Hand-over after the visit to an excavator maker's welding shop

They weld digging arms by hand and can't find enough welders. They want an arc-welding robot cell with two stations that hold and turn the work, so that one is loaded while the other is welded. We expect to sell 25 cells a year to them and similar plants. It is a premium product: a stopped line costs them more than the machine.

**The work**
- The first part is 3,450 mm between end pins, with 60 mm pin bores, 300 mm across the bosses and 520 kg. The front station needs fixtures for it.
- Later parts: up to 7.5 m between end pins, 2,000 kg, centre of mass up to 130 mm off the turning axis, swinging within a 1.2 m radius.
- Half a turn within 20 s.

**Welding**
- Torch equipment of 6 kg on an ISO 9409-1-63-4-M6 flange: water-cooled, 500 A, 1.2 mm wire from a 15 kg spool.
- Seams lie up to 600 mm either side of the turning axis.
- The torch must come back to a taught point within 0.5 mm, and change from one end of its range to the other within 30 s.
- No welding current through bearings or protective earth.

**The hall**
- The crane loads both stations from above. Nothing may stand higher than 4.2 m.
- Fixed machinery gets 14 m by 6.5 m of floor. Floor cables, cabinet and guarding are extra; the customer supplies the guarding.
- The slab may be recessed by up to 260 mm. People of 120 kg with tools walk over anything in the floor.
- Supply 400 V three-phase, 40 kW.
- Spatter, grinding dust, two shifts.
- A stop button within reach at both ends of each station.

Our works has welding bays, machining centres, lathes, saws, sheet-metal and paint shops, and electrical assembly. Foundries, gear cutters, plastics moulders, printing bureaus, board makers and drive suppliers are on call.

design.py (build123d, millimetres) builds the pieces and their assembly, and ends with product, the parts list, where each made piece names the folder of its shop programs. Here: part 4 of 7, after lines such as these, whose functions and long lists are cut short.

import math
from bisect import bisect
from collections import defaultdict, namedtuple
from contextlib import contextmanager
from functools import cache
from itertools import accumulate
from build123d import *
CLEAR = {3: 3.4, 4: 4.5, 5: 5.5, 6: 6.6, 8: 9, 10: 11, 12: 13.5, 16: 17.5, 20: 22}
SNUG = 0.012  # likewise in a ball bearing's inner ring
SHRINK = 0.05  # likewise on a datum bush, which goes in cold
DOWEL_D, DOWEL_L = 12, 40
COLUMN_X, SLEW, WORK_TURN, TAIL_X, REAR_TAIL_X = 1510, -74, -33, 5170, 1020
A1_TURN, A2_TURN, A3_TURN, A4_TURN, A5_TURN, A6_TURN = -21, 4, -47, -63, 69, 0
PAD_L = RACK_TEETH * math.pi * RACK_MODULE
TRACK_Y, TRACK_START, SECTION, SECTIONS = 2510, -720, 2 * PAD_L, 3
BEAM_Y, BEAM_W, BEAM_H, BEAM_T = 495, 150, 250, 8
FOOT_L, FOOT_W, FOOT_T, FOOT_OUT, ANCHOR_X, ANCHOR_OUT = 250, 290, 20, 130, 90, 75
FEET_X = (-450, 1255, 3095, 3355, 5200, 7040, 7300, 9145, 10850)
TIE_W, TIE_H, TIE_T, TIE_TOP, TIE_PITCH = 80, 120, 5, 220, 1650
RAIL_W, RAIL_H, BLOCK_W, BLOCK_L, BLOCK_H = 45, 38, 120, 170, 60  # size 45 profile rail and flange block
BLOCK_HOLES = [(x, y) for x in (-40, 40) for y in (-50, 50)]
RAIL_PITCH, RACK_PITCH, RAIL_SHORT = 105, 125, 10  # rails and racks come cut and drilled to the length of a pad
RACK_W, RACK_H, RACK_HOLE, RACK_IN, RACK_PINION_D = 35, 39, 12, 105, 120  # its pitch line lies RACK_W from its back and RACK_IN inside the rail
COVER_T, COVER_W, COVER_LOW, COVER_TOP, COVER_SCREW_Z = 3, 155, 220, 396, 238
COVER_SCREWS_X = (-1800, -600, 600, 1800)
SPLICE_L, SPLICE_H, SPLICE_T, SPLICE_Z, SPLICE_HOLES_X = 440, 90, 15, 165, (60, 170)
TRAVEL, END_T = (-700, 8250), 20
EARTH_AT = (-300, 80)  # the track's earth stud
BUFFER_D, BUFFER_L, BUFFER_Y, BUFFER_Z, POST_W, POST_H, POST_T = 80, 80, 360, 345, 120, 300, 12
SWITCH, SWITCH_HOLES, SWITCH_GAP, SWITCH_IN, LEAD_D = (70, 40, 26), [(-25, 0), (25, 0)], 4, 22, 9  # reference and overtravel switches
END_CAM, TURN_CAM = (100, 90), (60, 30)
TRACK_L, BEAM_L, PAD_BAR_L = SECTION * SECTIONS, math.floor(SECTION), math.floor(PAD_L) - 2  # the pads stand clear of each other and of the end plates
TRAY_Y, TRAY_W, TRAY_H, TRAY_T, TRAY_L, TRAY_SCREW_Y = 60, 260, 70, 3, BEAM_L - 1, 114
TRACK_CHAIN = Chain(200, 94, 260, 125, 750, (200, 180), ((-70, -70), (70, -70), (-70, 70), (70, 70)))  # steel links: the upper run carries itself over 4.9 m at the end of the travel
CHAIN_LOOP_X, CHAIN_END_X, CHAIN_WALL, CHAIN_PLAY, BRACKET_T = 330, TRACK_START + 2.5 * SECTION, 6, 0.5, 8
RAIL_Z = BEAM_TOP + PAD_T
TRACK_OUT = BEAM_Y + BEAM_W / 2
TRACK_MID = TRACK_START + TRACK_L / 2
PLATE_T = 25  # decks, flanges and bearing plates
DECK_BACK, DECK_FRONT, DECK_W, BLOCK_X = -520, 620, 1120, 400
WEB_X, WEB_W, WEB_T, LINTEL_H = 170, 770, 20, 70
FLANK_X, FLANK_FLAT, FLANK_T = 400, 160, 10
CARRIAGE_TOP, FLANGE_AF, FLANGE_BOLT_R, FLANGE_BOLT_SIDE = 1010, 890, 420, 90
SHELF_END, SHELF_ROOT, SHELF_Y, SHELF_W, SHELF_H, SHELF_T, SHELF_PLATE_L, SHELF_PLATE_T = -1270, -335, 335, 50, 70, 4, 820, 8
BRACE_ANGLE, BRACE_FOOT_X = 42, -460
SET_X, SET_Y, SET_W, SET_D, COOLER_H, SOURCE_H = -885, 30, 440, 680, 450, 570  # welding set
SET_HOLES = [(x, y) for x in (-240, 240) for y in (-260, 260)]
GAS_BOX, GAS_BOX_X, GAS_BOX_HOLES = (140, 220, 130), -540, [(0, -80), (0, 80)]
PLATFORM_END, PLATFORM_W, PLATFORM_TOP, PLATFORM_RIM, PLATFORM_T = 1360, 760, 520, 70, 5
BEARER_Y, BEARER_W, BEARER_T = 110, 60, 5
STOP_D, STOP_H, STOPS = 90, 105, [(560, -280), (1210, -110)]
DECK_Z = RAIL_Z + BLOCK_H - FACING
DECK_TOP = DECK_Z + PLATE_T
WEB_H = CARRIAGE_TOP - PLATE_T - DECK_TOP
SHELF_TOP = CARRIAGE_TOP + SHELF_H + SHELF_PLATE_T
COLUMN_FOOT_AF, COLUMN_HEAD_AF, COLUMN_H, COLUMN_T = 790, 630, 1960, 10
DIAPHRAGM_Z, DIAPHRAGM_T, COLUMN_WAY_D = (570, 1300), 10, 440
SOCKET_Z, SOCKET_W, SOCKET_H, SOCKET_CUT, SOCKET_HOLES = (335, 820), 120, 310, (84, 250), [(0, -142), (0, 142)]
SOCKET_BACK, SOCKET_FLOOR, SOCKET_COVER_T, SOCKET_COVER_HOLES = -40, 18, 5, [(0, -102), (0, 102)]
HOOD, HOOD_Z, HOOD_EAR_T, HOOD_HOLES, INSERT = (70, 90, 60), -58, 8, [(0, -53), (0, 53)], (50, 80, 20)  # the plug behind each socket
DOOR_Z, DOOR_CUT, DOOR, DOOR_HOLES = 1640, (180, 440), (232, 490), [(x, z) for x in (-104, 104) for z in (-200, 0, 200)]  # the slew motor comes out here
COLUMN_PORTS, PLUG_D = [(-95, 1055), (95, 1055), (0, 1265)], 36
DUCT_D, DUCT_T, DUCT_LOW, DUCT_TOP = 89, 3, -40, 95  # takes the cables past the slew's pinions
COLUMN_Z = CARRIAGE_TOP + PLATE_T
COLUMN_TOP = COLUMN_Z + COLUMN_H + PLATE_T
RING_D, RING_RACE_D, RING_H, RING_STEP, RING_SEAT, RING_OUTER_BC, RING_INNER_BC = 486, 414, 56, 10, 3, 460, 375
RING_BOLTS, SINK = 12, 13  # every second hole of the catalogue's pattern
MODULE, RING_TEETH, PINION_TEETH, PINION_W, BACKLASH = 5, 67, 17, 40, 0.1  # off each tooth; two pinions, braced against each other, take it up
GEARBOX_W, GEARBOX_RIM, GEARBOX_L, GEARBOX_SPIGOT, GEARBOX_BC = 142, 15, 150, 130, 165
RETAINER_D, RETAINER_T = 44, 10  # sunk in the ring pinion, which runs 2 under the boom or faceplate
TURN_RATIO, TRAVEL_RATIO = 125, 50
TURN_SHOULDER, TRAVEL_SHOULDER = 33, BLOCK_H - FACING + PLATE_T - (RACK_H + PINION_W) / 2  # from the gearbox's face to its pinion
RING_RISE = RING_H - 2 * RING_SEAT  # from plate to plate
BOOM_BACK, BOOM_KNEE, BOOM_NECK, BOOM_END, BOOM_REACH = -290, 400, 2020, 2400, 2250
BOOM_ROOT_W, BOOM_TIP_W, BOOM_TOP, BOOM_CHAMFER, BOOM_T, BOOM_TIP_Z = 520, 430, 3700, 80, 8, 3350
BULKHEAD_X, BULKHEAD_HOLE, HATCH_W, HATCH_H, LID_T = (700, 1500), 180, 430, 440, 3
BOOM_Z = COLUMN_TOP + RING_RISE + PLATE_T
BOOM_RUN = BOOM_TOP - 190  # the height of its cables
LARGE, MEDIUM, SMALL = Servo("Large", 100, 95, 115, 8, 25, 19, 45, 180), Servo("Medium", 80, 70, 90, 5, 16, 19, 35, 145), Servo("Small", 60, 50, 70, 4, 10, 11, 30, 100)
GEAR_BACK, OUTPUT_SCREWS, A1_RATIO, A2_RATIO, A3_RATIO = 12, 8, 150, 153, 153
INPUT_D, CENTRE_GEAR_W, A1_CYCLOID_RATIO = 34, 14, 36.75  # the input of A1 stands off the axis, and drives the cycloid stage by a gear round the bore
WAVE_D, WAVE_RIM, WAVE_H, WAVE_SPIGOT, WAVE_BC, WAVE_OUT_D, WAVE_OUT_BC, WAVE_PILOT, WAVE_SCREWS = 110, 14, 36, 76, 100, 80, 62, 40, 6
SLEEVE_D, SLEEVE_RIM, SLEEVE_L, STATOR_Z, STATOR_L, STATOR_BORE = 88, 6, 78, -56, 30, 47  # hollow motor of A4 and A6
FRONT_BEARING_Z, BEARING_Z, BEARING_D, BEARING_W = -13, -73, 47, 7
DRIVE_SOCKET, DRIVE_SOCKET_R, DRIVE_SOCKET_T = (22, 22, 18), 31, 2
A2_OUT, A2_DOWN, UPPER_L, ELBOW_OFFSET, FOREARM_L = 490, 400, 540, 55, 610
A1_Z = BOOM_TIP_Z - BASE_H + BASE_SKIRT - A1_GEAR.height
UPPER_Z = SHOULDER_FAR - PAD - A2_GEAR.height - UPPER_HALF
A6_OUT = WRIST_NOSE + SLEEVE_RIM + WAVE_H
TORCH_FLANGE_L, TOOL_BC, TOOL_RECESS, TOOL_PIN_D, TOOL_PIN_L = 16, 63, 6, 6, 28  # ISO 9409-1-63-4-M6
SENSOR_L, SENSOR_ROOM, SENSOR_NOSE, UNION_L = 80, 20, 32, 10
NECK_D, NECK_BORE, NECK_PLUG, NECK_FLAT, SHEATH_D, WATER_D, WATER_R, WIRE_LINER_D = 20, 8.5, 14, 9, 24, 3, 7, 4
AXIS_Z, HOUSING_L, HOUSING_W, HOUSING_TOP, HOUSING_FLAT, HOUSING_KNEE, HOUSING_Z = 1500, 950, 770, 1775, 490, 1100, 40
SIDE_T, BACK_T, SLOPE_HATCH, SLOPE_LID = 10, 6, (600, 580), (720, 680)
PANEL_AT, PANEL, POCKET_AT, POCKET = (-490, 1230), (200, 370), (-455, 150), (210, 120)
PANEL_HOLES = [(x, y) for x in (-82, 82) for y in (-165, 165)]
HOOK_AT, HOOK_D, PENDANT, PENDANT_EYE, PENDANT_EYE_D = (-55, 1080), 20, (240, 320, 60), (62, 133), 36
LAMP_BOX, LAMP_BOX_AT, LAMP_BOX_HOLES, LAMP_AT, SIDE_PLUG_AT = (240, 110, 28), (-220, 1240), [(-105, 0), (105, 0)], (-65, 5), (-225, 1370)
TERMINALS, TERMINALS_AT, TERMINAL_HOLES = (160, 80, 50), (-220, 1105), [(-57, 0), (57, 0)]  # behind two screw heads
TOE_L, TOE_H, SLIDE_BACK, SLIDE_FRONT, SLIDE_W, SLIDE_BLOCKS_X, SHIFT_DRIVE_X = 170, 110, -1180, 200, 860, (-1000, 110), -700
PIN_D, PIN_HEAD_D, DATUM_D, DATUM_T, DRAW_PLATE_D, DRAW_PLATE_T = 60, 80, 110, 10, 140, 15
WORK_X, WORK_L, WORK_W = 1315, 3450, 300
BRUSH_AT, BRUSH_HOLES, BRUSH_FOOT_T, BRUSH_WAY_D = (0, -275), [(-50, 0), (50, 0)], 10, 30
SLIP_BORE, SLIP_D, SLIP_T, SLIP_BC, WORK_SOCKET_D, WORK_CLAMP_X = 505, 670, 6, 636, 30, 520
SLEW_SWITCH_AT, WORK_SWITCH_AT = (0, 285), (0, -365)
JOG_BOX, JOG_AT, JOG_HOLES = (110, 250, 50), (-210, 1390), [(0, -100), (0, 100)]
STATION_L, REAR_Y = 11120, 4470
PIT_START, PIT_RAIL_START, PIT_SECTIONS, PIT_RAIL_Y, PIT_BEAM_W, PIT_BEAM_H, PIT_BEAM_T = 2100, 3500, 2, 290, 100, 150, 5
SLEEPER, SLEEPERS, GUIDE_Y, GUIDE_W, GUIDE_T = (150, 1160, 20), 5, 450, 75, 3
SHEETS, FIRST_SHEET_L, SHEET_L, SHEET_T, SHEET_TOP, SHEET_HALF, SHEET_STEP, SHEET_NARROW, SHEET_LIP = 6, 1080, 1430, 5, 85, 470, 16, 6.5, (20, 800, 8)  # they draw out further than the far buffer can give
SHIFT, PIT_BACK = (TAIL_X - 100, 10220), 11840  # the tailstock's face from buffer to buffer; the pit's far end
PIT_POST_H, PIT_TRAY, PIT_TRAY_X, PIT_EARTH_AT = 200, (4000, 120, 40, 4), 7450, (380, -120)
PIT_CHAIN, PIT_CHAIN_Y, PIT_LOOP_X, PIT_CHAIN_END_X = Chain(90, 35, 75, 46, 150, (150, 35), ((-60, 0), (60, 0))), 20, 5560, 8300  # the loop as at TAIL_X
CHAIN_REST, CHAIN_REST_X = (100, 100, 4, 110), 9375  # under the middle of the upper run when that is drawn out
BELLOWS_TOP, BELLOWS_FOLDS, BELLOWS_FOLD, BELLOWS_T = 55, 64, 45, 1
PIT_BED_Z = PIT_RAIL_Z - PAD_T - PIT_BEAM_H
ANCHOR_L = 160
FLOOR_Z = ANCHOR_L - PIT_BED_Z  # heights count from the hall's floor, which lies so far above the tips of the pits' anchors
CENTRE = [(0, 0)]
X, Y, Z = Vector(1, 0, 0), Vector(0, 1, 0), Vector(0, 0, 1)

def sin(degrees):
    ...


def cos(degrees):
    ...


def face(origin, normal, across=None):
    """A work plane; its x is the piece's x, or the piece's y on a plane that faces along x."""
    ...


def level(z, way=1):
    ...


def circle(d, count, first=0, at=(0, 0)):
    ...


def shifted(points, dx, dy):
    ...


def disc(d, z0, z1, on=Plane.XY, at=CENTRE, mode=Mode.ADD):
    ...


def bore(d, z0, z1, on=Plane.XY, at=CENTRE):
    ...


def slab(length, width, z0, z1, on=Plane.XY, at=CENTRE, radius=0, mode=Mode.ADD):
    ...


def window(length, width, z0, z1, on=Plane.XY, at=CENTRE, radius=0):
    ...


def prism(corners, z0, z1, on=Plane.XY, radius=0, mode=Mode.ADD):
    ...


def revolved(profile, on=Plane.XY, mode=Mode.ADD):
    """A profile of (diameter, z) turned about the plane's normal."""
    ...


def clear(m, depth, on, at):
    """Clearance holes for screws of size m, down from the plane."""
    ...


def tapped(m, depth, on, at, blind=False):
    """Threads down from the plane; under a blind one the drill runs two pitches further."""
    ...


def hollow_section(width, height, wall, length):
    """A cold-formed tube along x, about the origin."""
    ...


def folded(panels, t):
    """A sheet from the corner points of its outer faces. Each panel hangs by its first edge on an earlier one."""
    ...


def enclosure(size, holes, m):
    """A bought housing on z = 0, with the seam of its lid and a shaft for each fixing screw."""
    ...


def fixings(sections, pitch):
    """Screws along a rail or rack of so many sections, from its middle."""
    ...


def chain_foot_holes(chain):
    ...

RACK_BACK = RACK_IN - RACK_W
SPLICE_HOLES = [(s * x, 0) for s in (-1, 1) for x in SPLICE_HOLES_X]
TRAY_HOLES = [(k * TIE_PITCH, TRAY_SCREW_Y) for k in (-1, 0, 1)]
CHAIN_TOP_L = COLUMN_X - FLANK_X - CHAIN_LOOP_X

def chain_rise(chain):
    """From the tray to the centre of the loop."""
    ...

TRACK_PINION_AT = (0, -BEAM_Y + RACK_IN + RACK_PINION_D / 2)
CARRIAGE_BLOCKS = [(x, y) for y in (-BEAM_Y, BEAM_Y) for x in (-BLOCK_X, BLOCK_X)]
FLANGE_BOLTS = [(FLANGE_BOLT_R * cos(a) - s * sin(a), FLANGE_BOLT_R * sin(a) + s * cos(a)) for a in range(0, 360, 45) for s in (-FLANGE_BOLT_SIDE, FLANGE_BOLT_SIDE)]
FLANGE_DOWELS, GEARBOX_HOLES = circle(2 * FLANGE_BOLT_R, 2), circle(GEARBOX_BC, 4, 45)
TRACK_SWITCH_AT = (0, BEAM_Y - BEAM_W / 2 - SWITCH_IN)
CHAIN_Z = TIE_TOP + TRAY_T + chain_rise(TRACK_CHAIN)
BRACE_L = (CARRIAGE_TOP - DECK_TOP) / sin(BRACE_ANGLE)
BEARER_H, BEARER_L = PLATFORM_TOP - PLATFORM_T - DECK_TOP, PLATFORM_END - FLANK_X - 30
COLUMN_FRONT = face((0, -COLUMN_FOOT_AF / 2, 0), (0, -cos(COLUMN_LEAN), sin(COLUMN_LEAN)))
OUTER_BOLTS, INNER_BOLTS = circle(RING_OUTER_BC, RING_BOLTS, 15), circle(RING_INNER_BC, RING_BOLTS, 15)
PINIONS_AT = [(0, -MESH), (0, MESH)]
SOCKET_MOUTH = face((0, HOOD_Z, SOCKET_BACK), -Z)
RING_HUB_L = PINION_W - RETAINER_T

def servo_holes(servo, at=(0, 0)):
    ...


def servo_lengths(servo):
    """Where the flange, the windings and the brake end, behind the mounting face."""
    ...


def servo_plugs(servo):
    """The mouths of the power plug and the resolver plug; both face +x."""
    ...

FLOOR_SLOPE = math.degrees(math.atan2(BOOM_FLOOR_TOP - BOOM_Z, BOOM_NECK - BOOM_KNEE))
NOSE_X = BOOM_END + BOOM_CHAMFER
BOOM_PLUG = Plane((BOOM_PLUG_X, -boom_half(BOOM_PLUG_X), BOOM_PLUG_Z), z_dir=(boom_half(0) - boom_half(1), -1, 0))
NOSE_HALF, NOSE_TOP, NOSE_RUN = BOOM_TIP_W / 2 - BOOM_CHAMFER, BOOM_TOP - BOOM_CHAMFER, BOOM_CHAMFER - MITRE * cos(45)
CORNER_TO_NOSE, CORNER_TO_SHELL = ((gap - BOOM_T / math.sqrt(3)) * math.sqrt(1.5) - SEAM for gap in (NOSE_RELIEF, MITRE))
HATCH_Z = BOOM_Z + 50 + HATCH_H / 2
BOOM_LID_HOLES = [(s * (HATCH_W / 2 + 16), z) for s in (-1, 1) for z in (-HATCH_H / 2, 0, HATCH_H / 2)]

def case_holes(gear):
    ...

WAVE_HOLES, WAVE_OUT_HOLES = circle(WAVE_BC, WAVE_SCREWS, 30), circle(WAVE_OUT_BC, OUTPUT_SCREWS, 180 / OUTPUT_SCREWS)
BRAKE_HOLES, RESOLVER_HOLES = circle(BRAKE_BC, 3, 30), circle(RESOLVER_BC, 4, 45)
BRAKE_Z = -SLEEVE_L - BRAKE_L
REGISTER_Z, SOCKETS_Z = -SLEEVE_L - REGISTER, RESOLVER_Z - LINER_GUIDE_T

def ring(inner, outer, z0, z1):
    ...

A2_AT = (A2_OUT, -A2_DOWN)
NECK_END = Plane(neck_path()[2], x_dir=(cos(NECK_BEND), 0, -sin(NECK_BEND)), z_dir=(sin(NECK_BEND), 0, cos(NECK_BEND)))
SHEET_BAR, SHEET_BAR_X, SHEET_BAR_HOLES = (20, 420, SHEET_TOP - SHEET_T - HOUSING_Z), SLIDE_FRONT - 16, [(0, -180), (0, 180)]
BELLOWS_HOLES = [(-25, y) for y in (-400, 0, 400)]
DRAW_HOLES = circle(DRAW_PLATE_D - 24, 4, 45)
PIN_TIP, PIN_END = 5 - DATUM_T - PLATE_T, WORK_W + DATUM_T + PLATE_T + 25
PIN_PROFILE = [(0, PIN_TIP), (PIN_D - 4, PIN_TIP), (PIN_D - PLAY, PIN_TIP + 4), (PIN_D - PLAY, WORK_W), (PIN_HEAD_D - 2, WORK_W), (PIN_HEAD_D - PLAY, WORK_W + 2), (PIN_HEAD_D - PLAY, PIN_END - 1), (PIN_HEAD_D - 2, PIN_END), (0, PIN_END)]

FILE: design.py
DATUM_PROFILE = [(PIN_D + 2, 0), (DATUM_D, 0), (DATUM_D, -DATUM_T), (PIN_HEAD_D + SHRINK, -DATUM_T), (PIN_HEAD_D + SHRINK, PIN_TIP - 3), (PIN_HEAD_D - 2, PIN_TIP - 4), (PIN_D, PIN_TIP - 4), (PIN_D, -1)]


@cache
def make_work_pin():
    with BuildPart() as pin:
        revolved(PIN_PROFILE)
        tapped(16, 34, level(PIN_TIP, -1), CENTRE, blind=True)
    return pin.part


@cache
def make_datum_bush():
    with BuildPart() as bush:
        revolved(DATUM_PROFILE)
    return bush.part


@cache
def make_draw_plate():
    with BuildPart() as plate:
        ring(CLEAR[16], DRAW_PLATE_D, 0, DRAW_PLATE_T)
        clear(8, DRAW_PLATE_T, level(DRAW_PLATE_T), DRAW_HOLES)
    return plate.part


@cache
def make_pin_keeper():
    with BuildPart() as keeper:
        ring(CLEAR[12], 80, 0, SHELF_PLATE_T)
    return keeper.part


@cache
def make_brush_insulator():
    with BuildPart() as foot:  # keeps the welding current out of the housing
        slab(130, 50, 0, BRUSH_FOOT_T, radius=5)
        bore(BRUSH_WAY_D - 8, 0, BRUSH_FOOT_T)
        clear(8, BRUSH_FOOT_T, level(BRUSH_FOOT_T), BRUSH_HOLES)
    return foot.part


@cache
def make_brush_holder():
    with BuildPart() as holder:
        slab(66, 46, BRUSH_FOOT_T, RING_RISE - SLIP_T - 5)
        window(50, 32, BRUSH_FOOT_T + 6, RING_RISE)
    return holder.part

@cache
def make_return_brush():
    with BuildPart() as brush:
        slab(50, 32, BRUSH_FOOT_T + 6, RING_RISE - SLIP_T)
    return brush.part


@cache
def make_socket_plate():
    with BuildPart() as plate:
        slab(*PANEL, 0, BACK_T, radius=8)
        window(*SOCKET_CUT, 0, BACK_T, radius=6)
        clear(6, BACK_T, level(BACK_T), PANEL_HOLES)
        tapped(6, BACK_T, level(BACK_T), SOCKET_HOLES)
    return plate.part


@cache
def make_jog_box():
    with BuildPart() as box:
        enclosure(JOG_BOX, JOG_HOLES, 6)
        disc(40, JOG_BOX[2], JOG_BOX[2] + 25)  # key switch
        disc(30, JOG_BOX[2], JOG_BOX[2] + 12, at=[(-25, -60), (25, -60)])  # in and out
    return box.part


@cache
def make_lamp_box():
    with BuildPart() as box:
        enclosure(LAMP_BOX, LAMP_BOX_HOLES, 6)
    return box.part


@cache
def make_lamp_lens():
    with BuildPart() as lens:
        revolved([(0, 0), (50, 0), (50, 10), (36, 20), (0, 20)], face((*LAMP_AT, LAMP_BOX[2]), Z))
    return lens.part


@cache
def make_terminal_block():
    with BuildPart() as block:
        slab(*TERMINALS[:2], 0, TERMINALS[2], radius=4)
        tapped(8, 14, level(0, -1), TERMINAL_HOLES)
    return block.part


HOOK_PROFILE = [(0, -SIDE_T - 2), (8, -SIDE_T - 2), (8, -2), (6, -2), (6, 0), (30, 0), (30, 10), (HOOK_D, 10), (HOOK_D, 14 + PENDANT[2]), (30, 14 + PENDANT[2]), (30, 20 + PENDANT[2]), (0, 20 + PENDANT[2])]


@cache
def make_pendant_hook():
    with BuildPart() as hook:
        revolved(HOOK_PROFILE)
    return hook.part


@cache
def make_pendant():
    width, height, depth = PENDANT
    with BuildPart() as pendant:
        slab(width, height, 0, depth, radius=35)
        fillet(pendant.edges().group_by(Axis.Z)[-1], 10)
        bore(PENDANT_EYE_D, 0, depth, at=[PENDANT_EYE])
        window(190, 150, depth - 3, depth, at=[(0, 30)], radius=6)
        slab(24, 18, depth, depth + 3, at=[(x, y) for x in range(-80, 30, 34) for y in (-70, -98, -126)], radius=3)  # keys
    return pendant.part


@cache
def make_pendant_screen():
    with BuildPart() as screen:
        slab(190, 150, PENDANT[2] - 3, PENDANT[2], at=[(0, 30)], radius=6)
    return screen.part


@cache
def make_stop_button(at):
    with BuildPart() as button:
        revolved([(0, 0), (24, 0), (24, 14), (44, 14), (44, 22), (30, 28), (0, 28)], face(at, Z))
    return button.part


@cache
def make_excavator_arm():
    side = Plane.XZ
    web = [(0, -62), (2700, -305), (2800, -300), (3010, -190), (WORK_L, -105), (WORK_L, 110), (3200, 265), (2300, 270), (0, 62)]
    with BuildPart() as work:
        prism(web, 12 - WORK_W / 2, WORK_W / 2 - 12, side)
        for chord in (web[:3], web[6:]):  # flange plates
            for (x0, z0), (x1, z1) in zip(chord, chord[1:]):
                prism([(x0, z0), (x1, z1), (x1, z1 - math.copysign(16, z1)), (x0, z0 - math.copysign(16, z0))], -WORK_W / 2, WORK_W / 2, side)
        for doubler in ([(190, -70), (400, -88), (400, 88), (190, 70)], [(2480, -270), (2790, -285), (2990, -185), (3190, 245), (2900, 250)]):
            prism(doubler, 6 - WORK_W / 2, WORK_W / 2 - 6, side)
        for d, at in ((150, (0, 0)), (150, (270, -8)), (230, (2690, -180)), (220, (WORK_L, 0))):  # bosses
            disc(d, -WORK_W / 2, WORK_W / 2, side, [at])
        for z in (-70, 45):  # cylinder lugs
            prism([(2050, 240), (2800, 262), (2520, 350), (2470, 450), (2390, 450), (2330, 340)], z, z + 25, side)
        bore(PIN_D, -WORK_W, WORK_W, side, [(0, 0), (270, -8), (2430, 385), (WORK_L, 0)])
        bore(110, -WORK_W, WORK_W, side, [(2690, -180)])
    return work.part


# Pits

PIT_RAIL_L, GUIDE_L = PIT_SECTIONS * SECTION, (PIT_BACK - PIT_START) / 2
SLEEPER_ANCHORS = [(0, s * (SLEEPER[1] / 2 - 45)) for s in (-1, 1)]
SHEET_END_HOLES = [(y, SHEET_TOP - 20) for y in (-350, 0, 350)]


@cache
def make_pit_sleeper():
    with BuildPart() as sleeper:
        slab(*SLEEPER[:2], -SLEEPER[2], 0)
        clear(20, SLEEPER[2], level(0), SLEEPER_ANCHORS)
    return sleeper.part


@cache
def make_pit_beam():
    with BuildPart() as beam:
        hollow_section(PIT_BEAM_W, PIT_BEAM_H, PIT_BEAM_T, BEAM_L)
    return beam.part


@cache
def make_cover_guide():
    with BuildPart() as guide:
        hollow_section(GUIDE_W, PIT_BEAM_H, GUIDE_T, GUIDE_L)
    return guide.part


@cache
def make_pit_end():
    height = SHEET_TOP - PIT_BED_Z
    with BuildPart() as plate:
        slab(2 * GUIDE_Y + GUIDE_W, height, -SIDE_T / 2, SIDE_T / 2, at=[(0, PIT_BED_Z + height / 2)], radius=5)
        tapped(6, SIDE_T, level(SIDE_T / 2), SHEET_END_HOLES)
        tapped(8, SIDE_T, level(SIDE_T / 2), [PIT_EARTH_AT])
    return plate.part


@cache
def make_pit_tray():
    length, width, height, wall = PIT_TRAY
    with BuildPart() as tray:
        slab(length, width, 0, height)
        window(length, width - 2 * wall, wall, height)
        tapped(6, wall, level(wall), shifted(chain_foot_holes(PIT_CHAIN), PIT_CHAIN_END_X - PIT_TRAY_X, 0))
    return tray.part


@cache
def make_chain_rest():
    with BuildPart() as rest:  # it lies across the tray, and the stop dog passes over it
        hollow_section(*CHAIN_REST)
    return rest.part


@cache
def make_pit_cover(k):
    """The k-th of the telescoping covers, which bear a person."""
    length, top, w = SHEET_L if k else FIRST_SHEET_L, SHEET_TOP - k * SHEET_STEP, SHEET_HALF - k * SHEET_NARROW
    low, gap, last = PIT_BED_Z + PIT_BEAM_H + 0.3 * (k == 0), 3 * SHEET_T, k == SHEETS - 1
    legs = [[(gap, s * w, top), (length - gap, s * w, top), (length - gap, s * w, low), (gap, s * w, low)] for s in (-1, 1)]
    upstand = [(0, gap - w, top), (0, w - gap, top), (0, w - gap, SHEET_TOP), (0, gap - w, SHEET_TOP)]
    with BuildPart() as cover:
        folded([[(0, -w, top), (length, -w, top), (length, w, top), (0, w, top)], *legs, *[upstand] * last], SHEET_T)
        if last:
            clear(6, SHEET_T, Plane.YZ, SHEET_END_HOLES)
        if not k:
            clear(6, SHEET_T, level(top), shifted(SHEET_BAR_HOLES, length - 14, 0))
    return cover.part


@cache
def make_cover_lip():
    with BuildPart() as lip:  # by these each cover draws the next along
        slab(*SHEET_LIP[:2], 0, SHEET_LIP[2])
    return lip.part


@cache
def make_bellows(tail_x):
    """It runs along x, from the back of the slide to the pit's end, and rides on the cover guides."""
    length, low = PIT_BACK + SLIDE_BACK - tail_x, PIT_BED_Z + PIT_BEAM_H
    run = (length - 2 * LID_T) / (2 * BELLOWS_FOLDS)
    folds = [(LID_T + k * run, BELLOWS_TOP - k % 2 * math.sqrt(BELLOWS_FOLD**2 - run**2)) for k in range(2 * BELLOWS_FOLDS + 1)]
    hem = [(length - LID_T, low), (LID_T, low)]
    with BuildPart() as bellows:
        prism(folds + hem, -SHEET_HALF, SHEET_HALF, Plane.XZ)
        prism(shifted(folds + hem, 0, -BELLOWS_T * BELLOWS_FOLD / run), 2 * BELLOWS_T - SHEET_HALF, SHEET_HALF - 2 * BELLOWS_T, Plane.XZ, mode=Mode.SUBTRACT)
        slab(LID_T, 2 * SHEET_HALF, HOUSING_Z, BELLOWS_TOP, at=[(LID_T / 2, 0)])  # end frames
        slab(40, SLIDE_W, HOUSING_Z, HOUSING_Z + LID_T, at=[(-20, 0)])
        slab(LID_T, 2 * SHEET_HALF, low, SHEET_TOP, at=[(length - LID_T / 2, 0)])
        clear(6, LID_T, level(HOUSING_Z + LID_T), BELLOWS_HOLES)
        clear(6, LID_T, Plane.YZ.offset(length), SHEET_END_HOLES)
    return bellows.part


def abreast(sizes):
    """Where one cable, or each of two, lies across their way."""
    return [0] if len(sizes) == 1 else [s * (d + 1) / 2 for s, d in zip((1, -1), sizes)]


@cache
def make_grommet(d, cables=(), length=12):
    with BuildPart() as grommet:  # slit, so that it goes round cables with their plugs on
        revolved([(0, 2), (d + 6, 2), (d + 6, 0), (d + 0.4, 0), (d + 0.4, 2 - length), (d - 1, -length), (0, -length)])
        for size, y in zip(cables, abreast(cables)):
            bore(size, -length, 2, at=[(0, y)])
    return grommet.part


def lane_at(lane):
    return lane.r * cos(lane.angle), lane.r * sin(lane.angle)


def make_line_grip(d, lanes, length=12):
    with BuildPart() as grip:  # a grommet that holds each line in a hole of its own
        add(make_grommet(d, (), length))
        for lane in lanes.values():
            bore(lane.d, -length, 2, at=[lane_at(lane)])
    return grip.part


LUG_T, LUG_L, LUG_D, LOCK_T = 1.6, 36, 9, 0.8


@cache
def make_earth_lug():
    with BuildPart() as lug:
        disc(16, 0, LUG_T)
        slab(LUG_D - 1, LUG_L / 2, 0, LUG_T, at=[(0, LUG_L / 4)])
        disc(LUG_D, LUG_L / 2 - 4, LUG_L, face((0, 0, LUG_D / 2 + 0.2), Y))
        bore(8.4, 0, LUG_T)
    return lug.part


@cache
def make_lock_washer():
    with BuildPart() as washer:  # drawn flat, without its teeth
        ring(8.4, 15, 0, LOCK_T)
    return washer.part


# Standard screws

HEADS = {3: 5.5, 4: 7, 5: 8.5, 6: 10, 8: 13, 10: 16, 12: 18, 16: 24}
WASHERS = {8: (8.4, 16, 1.6), 10: (10.5, 20, 2), 12: (13, 24, 2.5)}


@cache
def make_washer(m):
    with BuildPart() as washer:
        ring(*WASHERS[m][:2], 0, WASHERS[m][2])
    return washer.part


@cache
def make_nut(m):
    with BuildPart() as nut:
        prism(circle(1.5 * m / cos(30), 6), 0, m / 2)
        bore(m, 0, m / 2)
    return nut.part


@cache
def make_dowel(d, length):
    with BuildPart() as dowel:
        revolved([(0, 0), (0.8 * d, 0), (d + SNUG, 0.1 * d), (d + SNUG, length - 0.1 * d), (0.8 * d, length), (0, length)])
    return dowel.part


def socket(m, top, across):
    prism(circle(across / cos(30), 6), top - 0.5 * m * across / (0.8 * m), top, mode=Mode.SUBTRACT)


@cache
def make_cap_screw(m, length):
    with BuildPart() as screw:
        revolved([(0, -length), (m, -length), (m, 0), (HEADS[m], 0), (HEADS[m], 0.9 * m), (HEADS[m] - 0.2 * m, m), (0, m)])
        socket(m, m, 0.8 * m)
    return screw.part


@cache
def make_button_screw(m, length):
    head = {4: 7.6, 5: 9.5, 6: 10.5, 8: 14}[m]
    with BuildPart() as screw:
        revolved([(0, -length), (m, -length), (m, 0), (head, 0), (head, 0.1 * m), (0.85 * head, 0.3 * m), (0.45 * head, 0.55 * m), (0, 0.55 * m)])
        socket(m, 0.55 * m, 0.6 * m)
    return screw.part


@cache
def make_countersunk_screw(m, length):
    with BuildPart() as screw:
        revolved([(0, -length), (m, -length), (m, -0.62 * m), (2.24 * m, 0), (0, 0)])
        socket(m, 0, 0.66 * m)
    return screw.part


@cache
def make_anchor_bolt():
    with BuildPart() as anchor:  # with its nut and washer
        disc(20, -ANCHOR_L, 30)
        disc(37, 0, 3)
        prism(circle(30 / cos(30), 6), 3, 21)
    return anchor.part


# Where each copy stands, what it moves with, and the step in which it goes in

AT, BODIES, PLUGS, EARTHS, SWITCHES, STEPS = defaultdict(list), defaultdict(list), {}, {}, {}, [[]]
JOINS, JOINTS, COUPLES, DRIVES, STOPPED, SLINGS, MOUNTED, CABLES = ([] for _ in range(8))

HALL = Pos(0, 0, FLOOR_Z)
TRACK = HALL * Pos(0, TRACK_Y, 0)
CARRIAGE = TRACK * Pos(COLUMN_X, 0, 0)
COLUMN = CARRIAGE * Pos(0, 0, COLUMN_Z)
BOOM = CARRIAGE * Rot(0, 0, SLEW)
BASE = BOOM * Pos(BOOM_REACH, 0, BOOM_TIP_Z)
SHOULDER = HALL * Pos(BASE.position.X, BASE.position.Y, A1_Z) * Rot(0, 0, A1_TURN) * Rot(90, 0, 0)
A2 = SHOULDER * Pos(*A2_AT) * Rot(0, 0, A2_TURN)
UPPER = A2 * Pos(0, 0, UPPER_Z)
ELBOW = A2 * Pos(UPPER_L, 0) * Rot(0, 0, A3_TURN) * Pos(0, ELBOW_OFFSET)
FOREARM = ELBOW * Rot(A4_TURN, 0, 0)
WRIST = FOREARM * Pos(FOREARM_L, 0, 0) * Rot(0, A5_TURN, 0)
FLANGE = WRIST * face((A6_OUT, 0, 0), X, -Z).location * Rot(0, 0, A6_TURN)
NECK = FLANGE * Pos(0, 0, TORCH_FLANGE_L + SENSOR_L - NECK_PLUG)
NOZZLE = NECK * NECK_END.location
FRONT, REAR = HALL, HALL * Pos(STATION_L, REAR_Y, 0) * Rot(0, 0, 180)
WORK = HALL * Pos(WORK_X, 0, AXIS_Z) * Rot(WORK_TURN, 0, 0)
FLIP = Rot(180, 0, 0)
LIFTED = {"A2": -30}  # the torch leaves the seam before another axis makes a long move


def on(frame, plane):
    return frame * plane.location


def point(frame, *local):
    return [round(v, 3) for v in (frame * Pos(*local)).position]


def way(frame, local=Z):
    return [round(v, 6) for v in (frame * Pos(local)).position - frame.position]


def spots(frame, points):
    return [frame * Pos(*p) for p in points]


def copies(name, body, places):
    first = len(AT[name])
    AT[name] += places if isinstance(places, list) else [places]
    names = [f"{name}-{k + 1}" for k in range(first, len(AT[name]))]
    BODIES[body] += names
    return names


def step(names, come=(0, 0, 1), travel=300, **more):
    STEPS[-1].append({"put": names, **(more or {"from": list(come), "travel": travel})})
    return names


def put(name, body, places, come=None, travel=300, **more):
    """Copies go in from that direction, or else along their own z."""
    return step(copies(name, body, places), come or way(places[0] if isinstance(places, list) else places), travel, **more)


def unit(place, come, travel, *parts):
    """The parts (name, body) of a bought unit go in together."""
    return step([copies(name, body, place)[0] for name, body in parts], come, travel)


def screws(m, length, body, frame, points, kind="Cap screw", **more):
    return put(f"{kind} M{m}x{length}", body, spots(frame, points), travel=length + 2 * m, **more)


def washers(m, body, frame, points):
    return put(f"Washer M{m}", body, spots(frame, points), travel=20)


def anchors(frame, points):
    MOUNTED.extend(put("Anchor bolt", "floor", spots(frame, points), travel=200))


def join(how, first, second, sets=None):
    """Joins the copies of two lists, set by set."""
    sets = sets or min(len(first), len(second))
    part = lambda names, k: names[k * len(names) // sets:(k + 1) * len(names) // sets]
    JOINS.extend([a, b, how] for k in range(sets) for a in part(first, k) for b in part(second, k))


@contextmanager
def aside(name, come=(0, 0, 1), travel=1000, **more):
    STEPS.append([])
    yield
    steps = STEPS.pop()
    STEPS[-1].append({"group": name, "steps": steps})
    step(["@" + name], come, travel, **more)


def grommets(name, body, places, host, travel=20):
    join("press", put(name, body, places, travel=travel), host)


def dowels(body, frame, points, host, come):
    join("press", put(f"Dowel {DOWEL_D}x{DOWEL_L}", body, spots(frame * Pos(0, 0, -DOWEL_L / 2), points), come, DOWEL_L), host)


def earth_stud(body, frame):
    """The washer's teeth bite through the paint. Gives the end of the earth wire."""
    put("Lock washer", body, frame, travel=20)
    put("Earth lug", body, lug := frame * Pos(0, 0, LOCK_T), travel=20)
    washers(8, body, lug * Pos(0, 0, LUG_T), CENTRE)
    screws(8, 16, body, lug * Pos(0, 0, LUG_T + WASHERS[8][2]), CENTRE)
    return via(body, lug, (0, LUG_L + 60, 30), (0, LUG_L, LUG_D / 2, 0, -1, 0))


def limit_switch(body, frame):
    """Gives the end of its lead, which comes through the plate."""
    put("Limit switch", body, frame, travel=40)
    screws(5, 30, body, frame * Pos(0, 0, SWITCH[2] - 6), SWITCH_HOLES)
    return via(body, frame, (0, 0, -PLATE_T - 15, 0, 0, 1), (0, 0, 0, 0, 0, 1))


def panel_socket(body, frame, screw_length):
    """The harness is plugged in outside, and goes in through the cut-out with the socket."""
    with aside(f"panel socket {len(AT['Panel socket']) + 1}", way(frame), 140):
        put("Panel socket", body, frame)
        put("Harness plug", body, mouth := on(frame, SOCKET_MOUTH), travel=40)
        screws(5, 16, body, mouth * Pos(0, 0, HOOD_EAR_T), HOOD_HOLES)
        put("Socket cover", body, cover := frame * Pos(0, 0, SOCKET_FLOOR), travel=30)
        screws(4, 12, body, cover * Pos(0, 0, SOCKET_COVER_T), SOCKET_COVER_HOLES, "Button screw")
    screws(6, screw_length, body, frame * Pos(0, 0, 5), SOCKET_HOLES)


def cable_chain(name, chain, body, loop, top_length, low_length, **screws_way):
    """The frame lies on the centre of the loop."""
    run = loop * Pos(0, 0, -chain_rise(chain))
    step(copies(f"{name} chain run", "floor", run) + copies("Cable chain" if chain is TRACK_CHAIN else f"{name} chain", body, loop), in_place="threaded")
    screws(6, 20, "floor", run * Pos(low_length, 0, CHAIN_WALL), chain_foot_holes(chain), "Countersunk screw", **screws_way)
    screws(8, 16, body, on(loop, face((top_length - BRACKET_T, 0, chain.radius), -X, -Y)), chain.holes)


def hinge(name, parent, child, frame, span=None, **more):
    JOINTS.append({"name": name, "type": "hinge", "on": parent, "moves": child, "at": point(frame), "axis": way(frame), **({"range": list(span)} if span else {}), **more})


def servo(size, axis, body, frame):
    """A motor whose shaft points along the frame's z; its rotor is a body of its own."""
    kind, rotor, PLUGS[axis] = size.name, axis + " rotor", (body, frame, servo_plugs(size))
    parts = unit(frame, way(frame, -Z), 120, (f"{kind} servo stator", body), (f"{kind} servo rotor", rotor), (f"{kind} servo brake", body), (f"{kind} servo resolver", body))
    screws(size.screw, size.screw_length, body, on(frame, level(servo_lengths(size)[0], -1)), servo_holes(size))
    hinge(rotor, body, rotor, frame)
    return parts[:2]


def drive(axis, by, rated, peak, speed):
    DRIVES.append({"joint": axis, "by": by, "rated": rated, "peak": peak, "speed": speed, "brake": True})


def moves(frame, *legs):
    return [way(frame, Vector(leg)) for leg in legs]


def geared_motor(kind, ratio, axis, body, frame, way_out, turn=0, **screws_way):
    """Gearbox and motor behind a plate; the frame lies on the gearbox's face."""
    pinion, back = axis + " pinion", frame * Pos(0, 0, -GEARBOX_L)
    with aside(axis + " drive", path=moves(frame, *way_out)):
        case, shaft, hub = copies(f"{kind} gearbox", body, frame) + copies(f"{kind} gearbox shaft", pinion, frame * Rot(0, 0, turn)) + copies(f"{kind} gearbox hub", axis + " rotor", back)
        step([case, shaft, hub])
        motor = servo(LARGE, axis, body, back)
    screws(10, 35, body, on(frame, level(-GEARBOX_RIM, -1)), GEARBOX_HOLES, **screws_way)
    join("clamp", [hub], motor[1:])
    hinge(pinion, body, pinion, frame)
    COUPLES.append({"follows": axis + " rotor", "drive": pinion, "ratio": ratio, "between": [hub, shaft], "unit": True})
    return motor


def ring_drive(axis, body, child, seat, turn, travel, speed):
    """Two pinion drives and a geared slewing ring on a plate; the frame lies on the plate's face.
    The second motor follows the first with an offset of 1.5 N m, so that each pinion keeps to its own flank; the brakes close on that preload."""
    motors, pinions, spin = [], [], turn * RING_TEETH / PINION_TEETH
    for k, (name, at) in enumerate(zip((axis, axis + " second"), PINIONS_AT)):
        frame = seat * Pos(*at, -PLATE_T) * Rot(0, 0, 180 * k - 90)
        motor = geared_motor("Turn", TURN_RATIO, name, body, frame, [(0, 0, -110), (-40, 0, 0), (0, 0, -travel)], spin + 180 * k)
        pinion = put("Ring pinion", name + " pinion", frame * Pos(0, 0, TURN_SHOULDER) * Rot(0, 0, spin + 180 * k), travel=60)
        put("Pinion retainer", name + " pinion", retainer := frame * Pos(0, 0, TURN_SHOULDER + RING_HUB_L), travel=30)
        screws(12, 30, name + " pinion", retainer * Pos(0, 0, RETAINER_T), CENTRE, "Countersunk screw")
        motors.append(motor)
        pinions.append((name + " pinion", pinion[0]))
    place = seat * Pos(0, 0, -RING_SEAT) * Rot(0, 0, -90)
    _, inner = step(copies("Geared outer ring", body, place) + copies("Geared inner ring", child, place * Rot(0, 0, turn)), way(seat), 150)
    screws(12, 55, body, place * Pos(0, 0, RING_H - RING_STEP - SINK), OUTER_BOLTS)
    COUPLES[:0] = [{"follows": name, "drive": axis, "ratio": RING_TEETH / PINION_TEETH, "between": [pinion, inner]} for name, pinion in pinions]
    drive(axis, motors[0], 3000, 5000, speed)  # shared by both: 12 kN on the leading pinion, 18 at peak


def rack_drive(kind, axis, body, frame, travel, **screws_way):
    motor = geared_motor("Travel", TRAVEL_RATIO, axis, body, frame, [(0, 0, -travel)], **screws_way)
    pinion = put(f"{kind} pinion", axis + " pinion", frame * Pos(0, 0, TRAVEL_SHOULDER), travel=60)
    put("Pin keeper", axis + " pinion", keeper := frame * Pos(0, 0, TRAVEL_SHOULDER + PINION_W), travel=30)
    screws(12, 25, axis + " pinion", keeper * Pos(0, 0, SHELF_PLATE_T), CENTRE)
    return motor, pinion[0]


def pads(frame, gauge):
    """Two lengths on each beam of a section."""
    return [pad for name, y in (("Rack pad", -gauge), ("Rail pad", gauge)) for pad in put(name, "floor", spots(frame, [(-PAD_L / 2, y), (PAD_L / 2, y)]))]


def guideway(kind, sections, frame, gauge, body, blocks):
    """Two rails with their blocks, and the rack, on pads at z = 0 of the frame."""
    for k, y in enumerate((-gauge, gauge)):
        _, *riders = step(copies(f"{kind} rail", "floor", frame * Pos(0, y, 0)) + copies(f"{kind} block", body, blocks[2 * k:2 * k + 2]))
        heads, holes = frame * Pos(0, y, RAIL_H - 17), fixings(sections, RAIL_PITCH)
        covered = [hole for hole in holes if any(math.dist(point(heads, *hole), point(block)) < BLOCK_L / 2 + 15 for block in blocks)]
        screws(12, 40, "floor", heads, [hole for hole in holes if hole not in covered])
        screws(12, 40, "floor", heads, covered, path=[[0, 0, 100]], aside={block: [BLOCK_L + 50, 0, 0] for block in riders})
    place = frame * Pos(0, RACK_BACK + RACK_HOLE - gauge, 0)
    rack = put(f"{kind} rack", "floor", place)
    screws(8, 45, "floor", place * Pos(0, 0, RACK_H - 9), fixings(sections, RACK_PITCH), path=moves(frame, (0, 0, 300), (0, -600, 0)))
    return rack[0]


def rack_couple(axis, pinion, rack, sign):
    COUPLES.insert(0, {"follows": axis + " pinion", "drive": axis, "ratio": sign * 360 / (math.pi * RACK_PINION_D), "between": [pinion, rack], "unit": True})


def end_stop(post, height, pad, cam, beam):
    """A buffer on its post, and the cam that the switch meets just before it; the cam's frame lies under the deck, on the beam's inner wall."""
    join("weld", put(post, "floor", pad * Pos((BUFFER_D - height) / 2, 0, -POST_W / 2), (0, 0, 1)), beam)
    join("weld", put("End cam", "floor", on(cam, face((0, 0, -SWITCH[2] - SWITCH_GAP - END_CAM[1] / 2), -Y)), (0, 0, 1)), beam)
    return put("Buffer", "floor", pad, travel=40)


def lay_track():
    middles = [TRACK_START + (k + 0.5) * SECTION for k in range(SECTIONS)]
    for k, x in enumerate(middles):
        section, sides = TRACK * Pos(x, 0, 0), (Location(), Rot(0, 0, 180))
        feet_at = [TRACK * Pos(fx, 0, 0) * side * Pos(0, -TRACK_OUT, 0) for side in sides for fx in FEET_X[3 * k:3 * k + 3]]
        with aside(f"track section {k + 1}"):
            feet = put("Track foot", "floor", feet_at)
            beams = put("Track beam", "floor", [section * side * Pos(0, -BEAM_Y, FOOT_T + BEAM_H / 2) for side in sides])
            join("weld", feet, beams)
            ribs = put("Foot rib", "floor", [at * Pos(0, 0, FOOT_T) for at in feet_at])
            join("weld", ribs, feet)
            join("weld", ribs, beams)
            join("weld", put("Track tie", "floor", [section * Pos(x, 0, TIE_TOP - TIE_H / 2) * Rot(0, 0, 90) for x, _ in TRAY_HOLES]), beams, 1)
            join("weld", pads(section * Pos(0, 0, RAIL_Z), BEAM_Y), beams)
            if s := k - 1:
                end = on(section, face((s * (BEAM_L + END_T) / 2, 0, 0), X))
                join("weld", put("Track end", "floor", end, (s, 0, 0)), beams)
                pad = on(CARRIAGE, face(((DECK_BACK, DECK_FRONT)[s > 0] + TRAVEL[s > 0] + s * BUFFER_L, BUFFER_Y, BUFFER_Z), -s * X, Z))
                buffer = end_stop("Buffer post", POST_H, pad, CARRIAGE * Pos(TRAVEL[s > 0], BEAM_Y - BEAM_W / 2, DECK_Z), beams[1:])
                STOPPED.append({"joint": "track", "at": TRAVEL[s > 0], "between": ["Carriage deck-1", *buffer]})
        MOUNTED.extend(feet)  # levelled on shims and grouted
        anchors(HALL * Pos(0, 0, FOOT_T), [point(at, s * ANCHOR_X, -ANCHOR_OUT)[:2] for at in feet_at for s in (-1, 1)])
        for side in sides:
            put("Chain tray", "floor", tray := section * Pos(0, TRAY_Y, TIE_TOP) * side)
            screws(5, 8, "floor", tray * Pos(0, 0, TRAY_T), TRAY_HOLES, "Button screw")
    for side in sides:
        for x in middles[1:]:
            put("Splice plate", "floor", plate := on(TRACK * Pos(x - SECTION / 2, 0, 0) * side, face((0, -TRACK_OUT, SPLICE_Z), -Y)), travel=200)
            screws(8, 25, "floor", plate * Pos(0, 0, SPLICE_T), SPLICE_HOLES)
    EARTHS["track"] = earth_stud("floor", AT["Track end"][0] * Pos(*EARTH_AT, -END_T / 2) * FLIP)
    rack = guideway("Track", SECTIONS, TRACK * Pos(TRACK_MID, 0, RAIL_Z), BEAM_Y, "carriage", spots(CARRIAGE * Pos(0, 0, RAIL_Z), CARRIAGE_BLOCKS))
    pinion = lay_carriage()
    rack_couple("track", pinion, rack, 1)
    for side in sides:
        for x in middles:
            put("Rail cover", "floor", cover := TRACK * Pos(x, 0, 0) * side * Pos(0, -TRACK_OUT, 0), way(side, -Y), 300)
            screws(8, 12, "floor", on(cover, face((0, -COVER_T, 0), -Y)), [(x, COVER_SCREW_Z) for x in COVER_SCREWS_X], "Button screw")


def lay_carriage():
    body, deck_at = "carriage", CARRIAGE * Pos(0, 0, DECK_Z)
    JOINTS.insert(0, {"name": "track", "type": "slide", "on": "floor", "moves": body, "at": point(deck_at), "axis": [1, 0, 0], "range": list(TRAVEL), "after": LIFTED})
    with aside("carriage"):
        deck = put("Carriage deck", body, deck_at)
        webs = put("Carriage web", body, [on(CARRIAGE, face((s * (WEB_X + WEB_T / 2), 0, DECK_TOP + WEB_H / 2), X)) for s in (-1, 1)], (0, 0, 1))
        flanks = put("Carriage flank", body, [CARRIAGE * Pos(0, 0, DECK_TOP) * Rot(0, 0, a) for a in (180, 0)])
        lintels = put("Carriage lintel", body, [on(CARRIAGE, face((0, s * (WEB_W / 2 - 25), DECK_TOP + WEB_H - LINTEL_H / 2), -Y)) for s in (-1, 1)], (0, 0, 1))
        bearers = put("Platform bearer", body, [CARRIAGE * Pos(FLANK_X + BEARER_L / 2, s * BEARER_Y, DECK_TOP + BEARER_H / 2) for s in (-1, 1)])
        top = put("Carriage top", body, CARRIAGE * Pos(0, 0, DECK_TOP + WEB_H))
        platform = put("Platform", body, floor := CARRIAGE * Pos(0, 0, PLATFORM_TOP))
        join("weld", put("Drum stop", body, spots(floor, STOPS)), platform)
        foot = Vector(BRACE_FOOT_X, 0, DECK_TOP) + Vector(-cos(BRACE_ANGLE), 0, sin(BRACE_ANGLE)) * BRACE_L / 2
        braces = put("Shelf brace", body, [CARRIAGE * Pos(foot + Y * s * SHELF_Y) * Rot(0, BRACE_ANGLE, 0) for s in (-1, 1)], (-1, 0, 0), 900)
        rails = put("Shelf rail", body, [CARRIAGE * Pos((SHELF_END + SHELF_ROOT) / 2, s * SHELF_Y, CARRIAGE_TOP + SHELF_H / 2) for s in (-1, 1)])
        ties = put("Shelf tie", body, [CARRIAGE * Pos(x, 0, CARRIAGE_TOP + SHELF_H / 2) * Rot(0, 0, 90) for x in (SHELF_END + 35, SHELF_END + SHELF_PLATE_L - 35)])
        shelf = put("Shelf plate", body, CARRIAGE * Pos(0, 0, CARRIAGE_TOP + SHELF_H))
        for first, second, sets in ((webs + flanks + bearers + braces, deck, 1), (webs, flanks, 2), (lintels, webs, 1), (webs + flanks + rails, top, 1), (bearers, platform + flanks[1:], 1), (braces, rails, 2), (ties + shelf, rails, 1)):
            join("weld", first, second, sets)
        motor, pinion = rack_drive("Track", "track", body, CARRIAGE * Pos(*TRACK_PINION_AT, DECK_TOP) * Rot(0, 0, 90) * FLIP, 100, path=[[0, 0, 400], [0, -600, 0]])
        SWITCHES["track"] = limit_switch(body, deck_at * Pos(*TRACK_SWITCH_AT) * FLIP)
    drive("track", motor, 4700, 14000, 400)
    screws(12, 40, body, deck_at * Pos(0, 0, PLATE_T), [p for at in CARRIAGE_BLOCKS for p in shifted(BLOCK_HOLES, *at)])
    cable_chain("Track", TRACK_CHAIN, body, TRACK * Pos(CHAIN_LOOP_X, TRAY_Y, CHAIN_Z), CHAIN_TOP_L, CHAIN_END_X - CHAIN_LOOP_X)
    dowels(body, CARRIAGE * Pos(0, 0, CARRIAGE_TOP), FLANGE_DOWELS, top, (0, 0, 1))
    join("glue", put("Platform mat", body, floor), platform)
    return pinion

def lay_column():
    body = "carriage"
    with aside("column", travel=600):
        foot = put("Column foot", body, COLUMN * Pos(0, 0, -PLATE_T))
        back = put("Column back", body, COLUMN * Rot(0, 0, 180))
        plates = put("Lower diaphragm", body, COLUMN * Pos(0, 0, DIAPHRAGM_Z[0]), (0, -1, 0), 900) + put("Upper diaphragm", body, COLUMN * Pos(0, 0, DIAPHRAGM_Z[1]), (0, -1, 0), 900)
        front = put("Column front", body, COLUMN, (0, -1, 0), 900)
        head = put("Column head", body, seat := CARRIAGE * Pos(0, 0, COLUMN_TOP))
        join("weld", foot + plates + front + head, back)
        join("weld", foot + head, front)
        join("weld", duct := put("Cable duct", body, seat), head)
        for end in (level(DUCT_TOP), level(DUCT_LOW, -1)):
            grommets("Duct grommet", body, on(seat, end), duct)
        ring_drive("slew", body, "boom", seat, SLEW, COLUMN_H + 100, 25)
        SWITCHES["slew"] = limit_switch(body, seat * Pos(*SLEW_SWITCH_AT))
        grommets("Hole plug", body, on(COLUMN, COLUMN_FRONT) * Pos(*COLUMN_PORTS[2]), front)
    screws(16, 50, body, COLUMN, FLANGE_BOLTS)
    put("Column door", body, door := on(COLUMN * Rot(0, 0, 180), COLUMN_FRONT) * Pos(0, DOOR_Z), travel=50)
    screws(6, 12, body, door * Pos(0, 0, LID_T), DOOR_HOLES, "Button screw")
    for z in SOCKET_Z:
        panel_socket(body, on(COLUMN, COLUMN_FRONT) * Pos(0, z), 16)
    shelf = CARRIAGE * Pos(0, 0, SHELF_TOP)
    unit(place := shelf * Pos(SET_X, SET_Y), (-1, 0, 0), 900, ("Water cooler", body), ("Power source", body), ("Welding set frame", body))
    screws(8, 16, body, place * Pos(0, 0, 5), SET_HOLES)
    put("Gas valve box", body, place := shelf * Pos(GAS_BOX_X, 0), (0, -1, 0), 600)
    screws(6, 12, body, place * Pos(0, 0, 5), GAS_BOX_HOLES)


def lay_boom():
    body, across = "boom", lambda x: on(BOOM, face((x, 0, 0), X))
    hinge("slew", "carriage", body, CARRIAGE * Pos(0, 0, COLUMN_TOP), (-106, 254), after=LIFTED)
    with aside("boom", travel=300):
        shell = put("Boom shell", body, BOOM)
        inner = put("Root bulkhead", body, across(BULKHEAD_X[0]), (0, 0, -1), 700) + put("Tip bulkhead", body, across(BULKHEAD_X[1]), (0, 0, -1), 700)
        floor = put("Boom floor", body, BOOM * Pos(BOOM_KNEE, 0, BOOM_Z) * Rot(0, -FLOOR_SLOPE, 0), (0, 0, -1))
        root = put("Boom root", body, BOOM * Pos(0, 0, BOOM_Z - PLATE_T) * FLIP)
        flange = put("Boom flange", body, BASE, (0, 0, -1))
        nose = put("Boom nose", body, tip := BOOM * Pos(NOSE_X, 0, NOSE_TOP), way(BOOM, X))
        corners = []
        for s in (-1, 1):
            centre = Vector(-2, 3 * s * NOSE_HALF / BOOM_CHAMFER + s, 1) * BOOM_CHAMFER / 3 + Vector(2, -s, -1).normalized() * (2 * (CORNER_TO_NOSE - CORNER_TO_SHELL) / 3)
            corners += put("Nose corner", body, on(tip, Plane(centre, x_dir=(-s, 1, 0), z_dir=(1, s, 1))))
        end = put("Boom end", body, rear := on(BOOM, face((BOOM_BACK, 0, 0), -X, -Y)))
        eye = put("Lifting eye", body, on(tip, face((-BOOM_CHAMFER / 2, 0, BOOM_CHAMFER / 2), (1, 0, 1), Y)))
        join("weld", inner + floor + root + flange + nose + end, shell)
        join("weld", flange + corners + eye, nose)
        join("weld", end, root)
        join("weld", put("Lifting eye", body, spots(rear * Pos(0, BOOM_TOP - 55, SIDE_T), [(-175, 0), (175, 0)])), end)
        join("weld", put("Turn cam", body, AT["Boom root"][0] * Pos(-SLEW_SWITCH_AT[1], 0) * Rot(0, 0, 90)), root)
        for x, plate in zip(BULKHEAD_X, inner):
            grommets("Bulkhead grommet", body, on(BOOM, face((x, 0, BOOM_RUN), -X)), [plate])
        grommets("Blind grommet", body, on(BOOM, BOOM_PLUG), shell)
    screws(12, 45, body, BOOM * Pos(0, 0, BOOM_Z), INNER_BOLTS, path=[[0, 0, 150], [900 * v for v in way(BOOM, -X)]])
    put("Boom lid", body, lid := rear * Pos(0, HATCH_Z, SIDE_T))
    screws(6, 12, body, lid * Pos(0, 0, LID_T), BOOM_LID_HOLES, "Button screw")


def gearhead(axis, gear, ratio, body, child, frame, link, plugs, rated, peak):
    """A cycloidal gearhead with its motor goes into a link's seat."""
    back = frame * Pos(gear.offset, 0, -GEAR_BACK) * Rot(0, 0, plugs)
    with aside(axis + " drive", way(frame), 320):
        case, output, hub = copies(f"{axis} reducer", body, frame) + copies(f"{axis} reducer output", child, link) + copies(f"{axis} reducer input", axis + " rotor", back)
        centre = copies(f"{axis} reducer centre gear", axis + " centre gear", frame) if gear.offset else []
        step([case, output, hub, *centre])
        motor = servo(gear.servo, axis, body, back)
    screws(gear.screw, 35, body, frame * Pos(0, 0, gear.rim), case_holes(gear))
    join("clamp", [hub], motor[1:])
    if centre:
        hinge(wheel := axis + " centre gear", body, wheel, frame)
        COUPLES.append({"follows": wheel, "drive": axis, "ratio": A1_CYCLOID_RATIO, "between": [*centre, output], "unit": True})
        COUPLES.append({"follows": axis + " rotor", "drive": wheel, "ratio": -ratio / A1_CYCLOID_RATIO, "between": [hub, *centre], "unit": True})
    else:
        COUPLES.append({"follows": axis + " rotor", "drive": axis, "ratio": ratio, "between": [hub, output], "unit": True})
    drive(axis, motor, rated, peak, 189)


def strain_wave(kind, axis, ratio, body, child, frame, turned):
    parts = copies(f"{kind} circular spline", body, frame) + copies(f"{kind} flexspline", child, turned) + copies(f"{kind} wave generator", shaft := axis + (" shaft" if axis == "A5" else " rotor"), frame)
    COUPLES.append({"follows": shaft, "drive": axis, "ratio": -ratio, "between": [parts[2], parts[1]], "unit": True})
    return step(parts, way(frame), 80)


def liner(name, body, frame):
    """The tube through a hollow shaft turns with the flexspline that was put in last."""
    output = next(copy for copy in reversed(BODIES[body]) if "flexspline" in copy)
    with aside(f"{body} liner", way(frame), 170):
        tube, bush = put(name, body, frame), put("Liner bush", body, frame, travel=30)
    join("glue", tube + [output], bush)
    return tube


def ports(body, link, places):
    for name, at in zip(("Arm grommet", "Signal grommet"), places):
        grommets(name, body, at, link)


def bearing(body, shaft, frame, z):
    return unit(frame * Pos(0, 0, z), way(frame), 100, ("Bearing outer ring", body), ("Bearing inner ring", shaft))


def hollow_joint(kind, axis, ratio, body, child, seat, turned, rated, peak, speed):
    """The hollow motor with brake, resolver and strain wave reducer goes into a link's bore."""
    frame, rotor, out, back = seat * Pos(0, 0, SLEEVE_RIM), axis + " rotor", way(seat), way(seat, -Z)
    with aside(axis + " drive", out, 160):
        sleeve = put("Motor sleeve", body, frame)
        outer, inner = bearing(body, rotor, frame, BEARING_Z)
        stator = put("Hollow stator", body, frame, out, 100)
        with aside(rotor, out, 150):
            shaft = put("Hollow shaft", rotor, frame)
            magnet = put("Magnet ring", rotor, frame, back, 120)
        shield = put("Bearing shield", body, frame, out, 60)
        front_outer, front_inner = bearing(body, rotor, frame, FRONT_BEARING_Z)
        _, brake = unit(frame, back, 60, ("Hollow brake", body), ("Brake disc", rotor))
        screws(3, 30, body, frame * Pos(0, 0, BRAKE_Z) * FLIP, [(x, -y) for x, y in BRAKE_HOLES])
        _, resolver = unit(frame, back, 40, ("Resolver stator", body), ("Resolver rotor", rotor))
        put("Liner guide", body, frame, back, 40)
        put("Drive sockets", body, frame, back, 40)
        screws(3, 25, body, frame * Pos(0, 0, SOCKETS_Z - DRIVE_SOCKET_T) * FLIP, [(x, -y) for x, y in RESOLVER_HOLES])
        plug = strain_wave(kind, axis, ratio, body, child, frame, turned)[2]
    screws(5, 30, body, frame * Pos(0, 0, WAVE_RIM), WAVE_HOLES)
    liner("Long liner", child, turned)
    join("glue", stator + shield + [outer], sleeve)
    join("glue", [front_outer], shield)
    join("glue", magnet + [brake, resolver], shaft)
    join("press", [inner, front_inner, plug], shaft)
    hinge(rotor, body, rotor, frame)
    drive(axis, stator + magnet, rated, peak, speed)
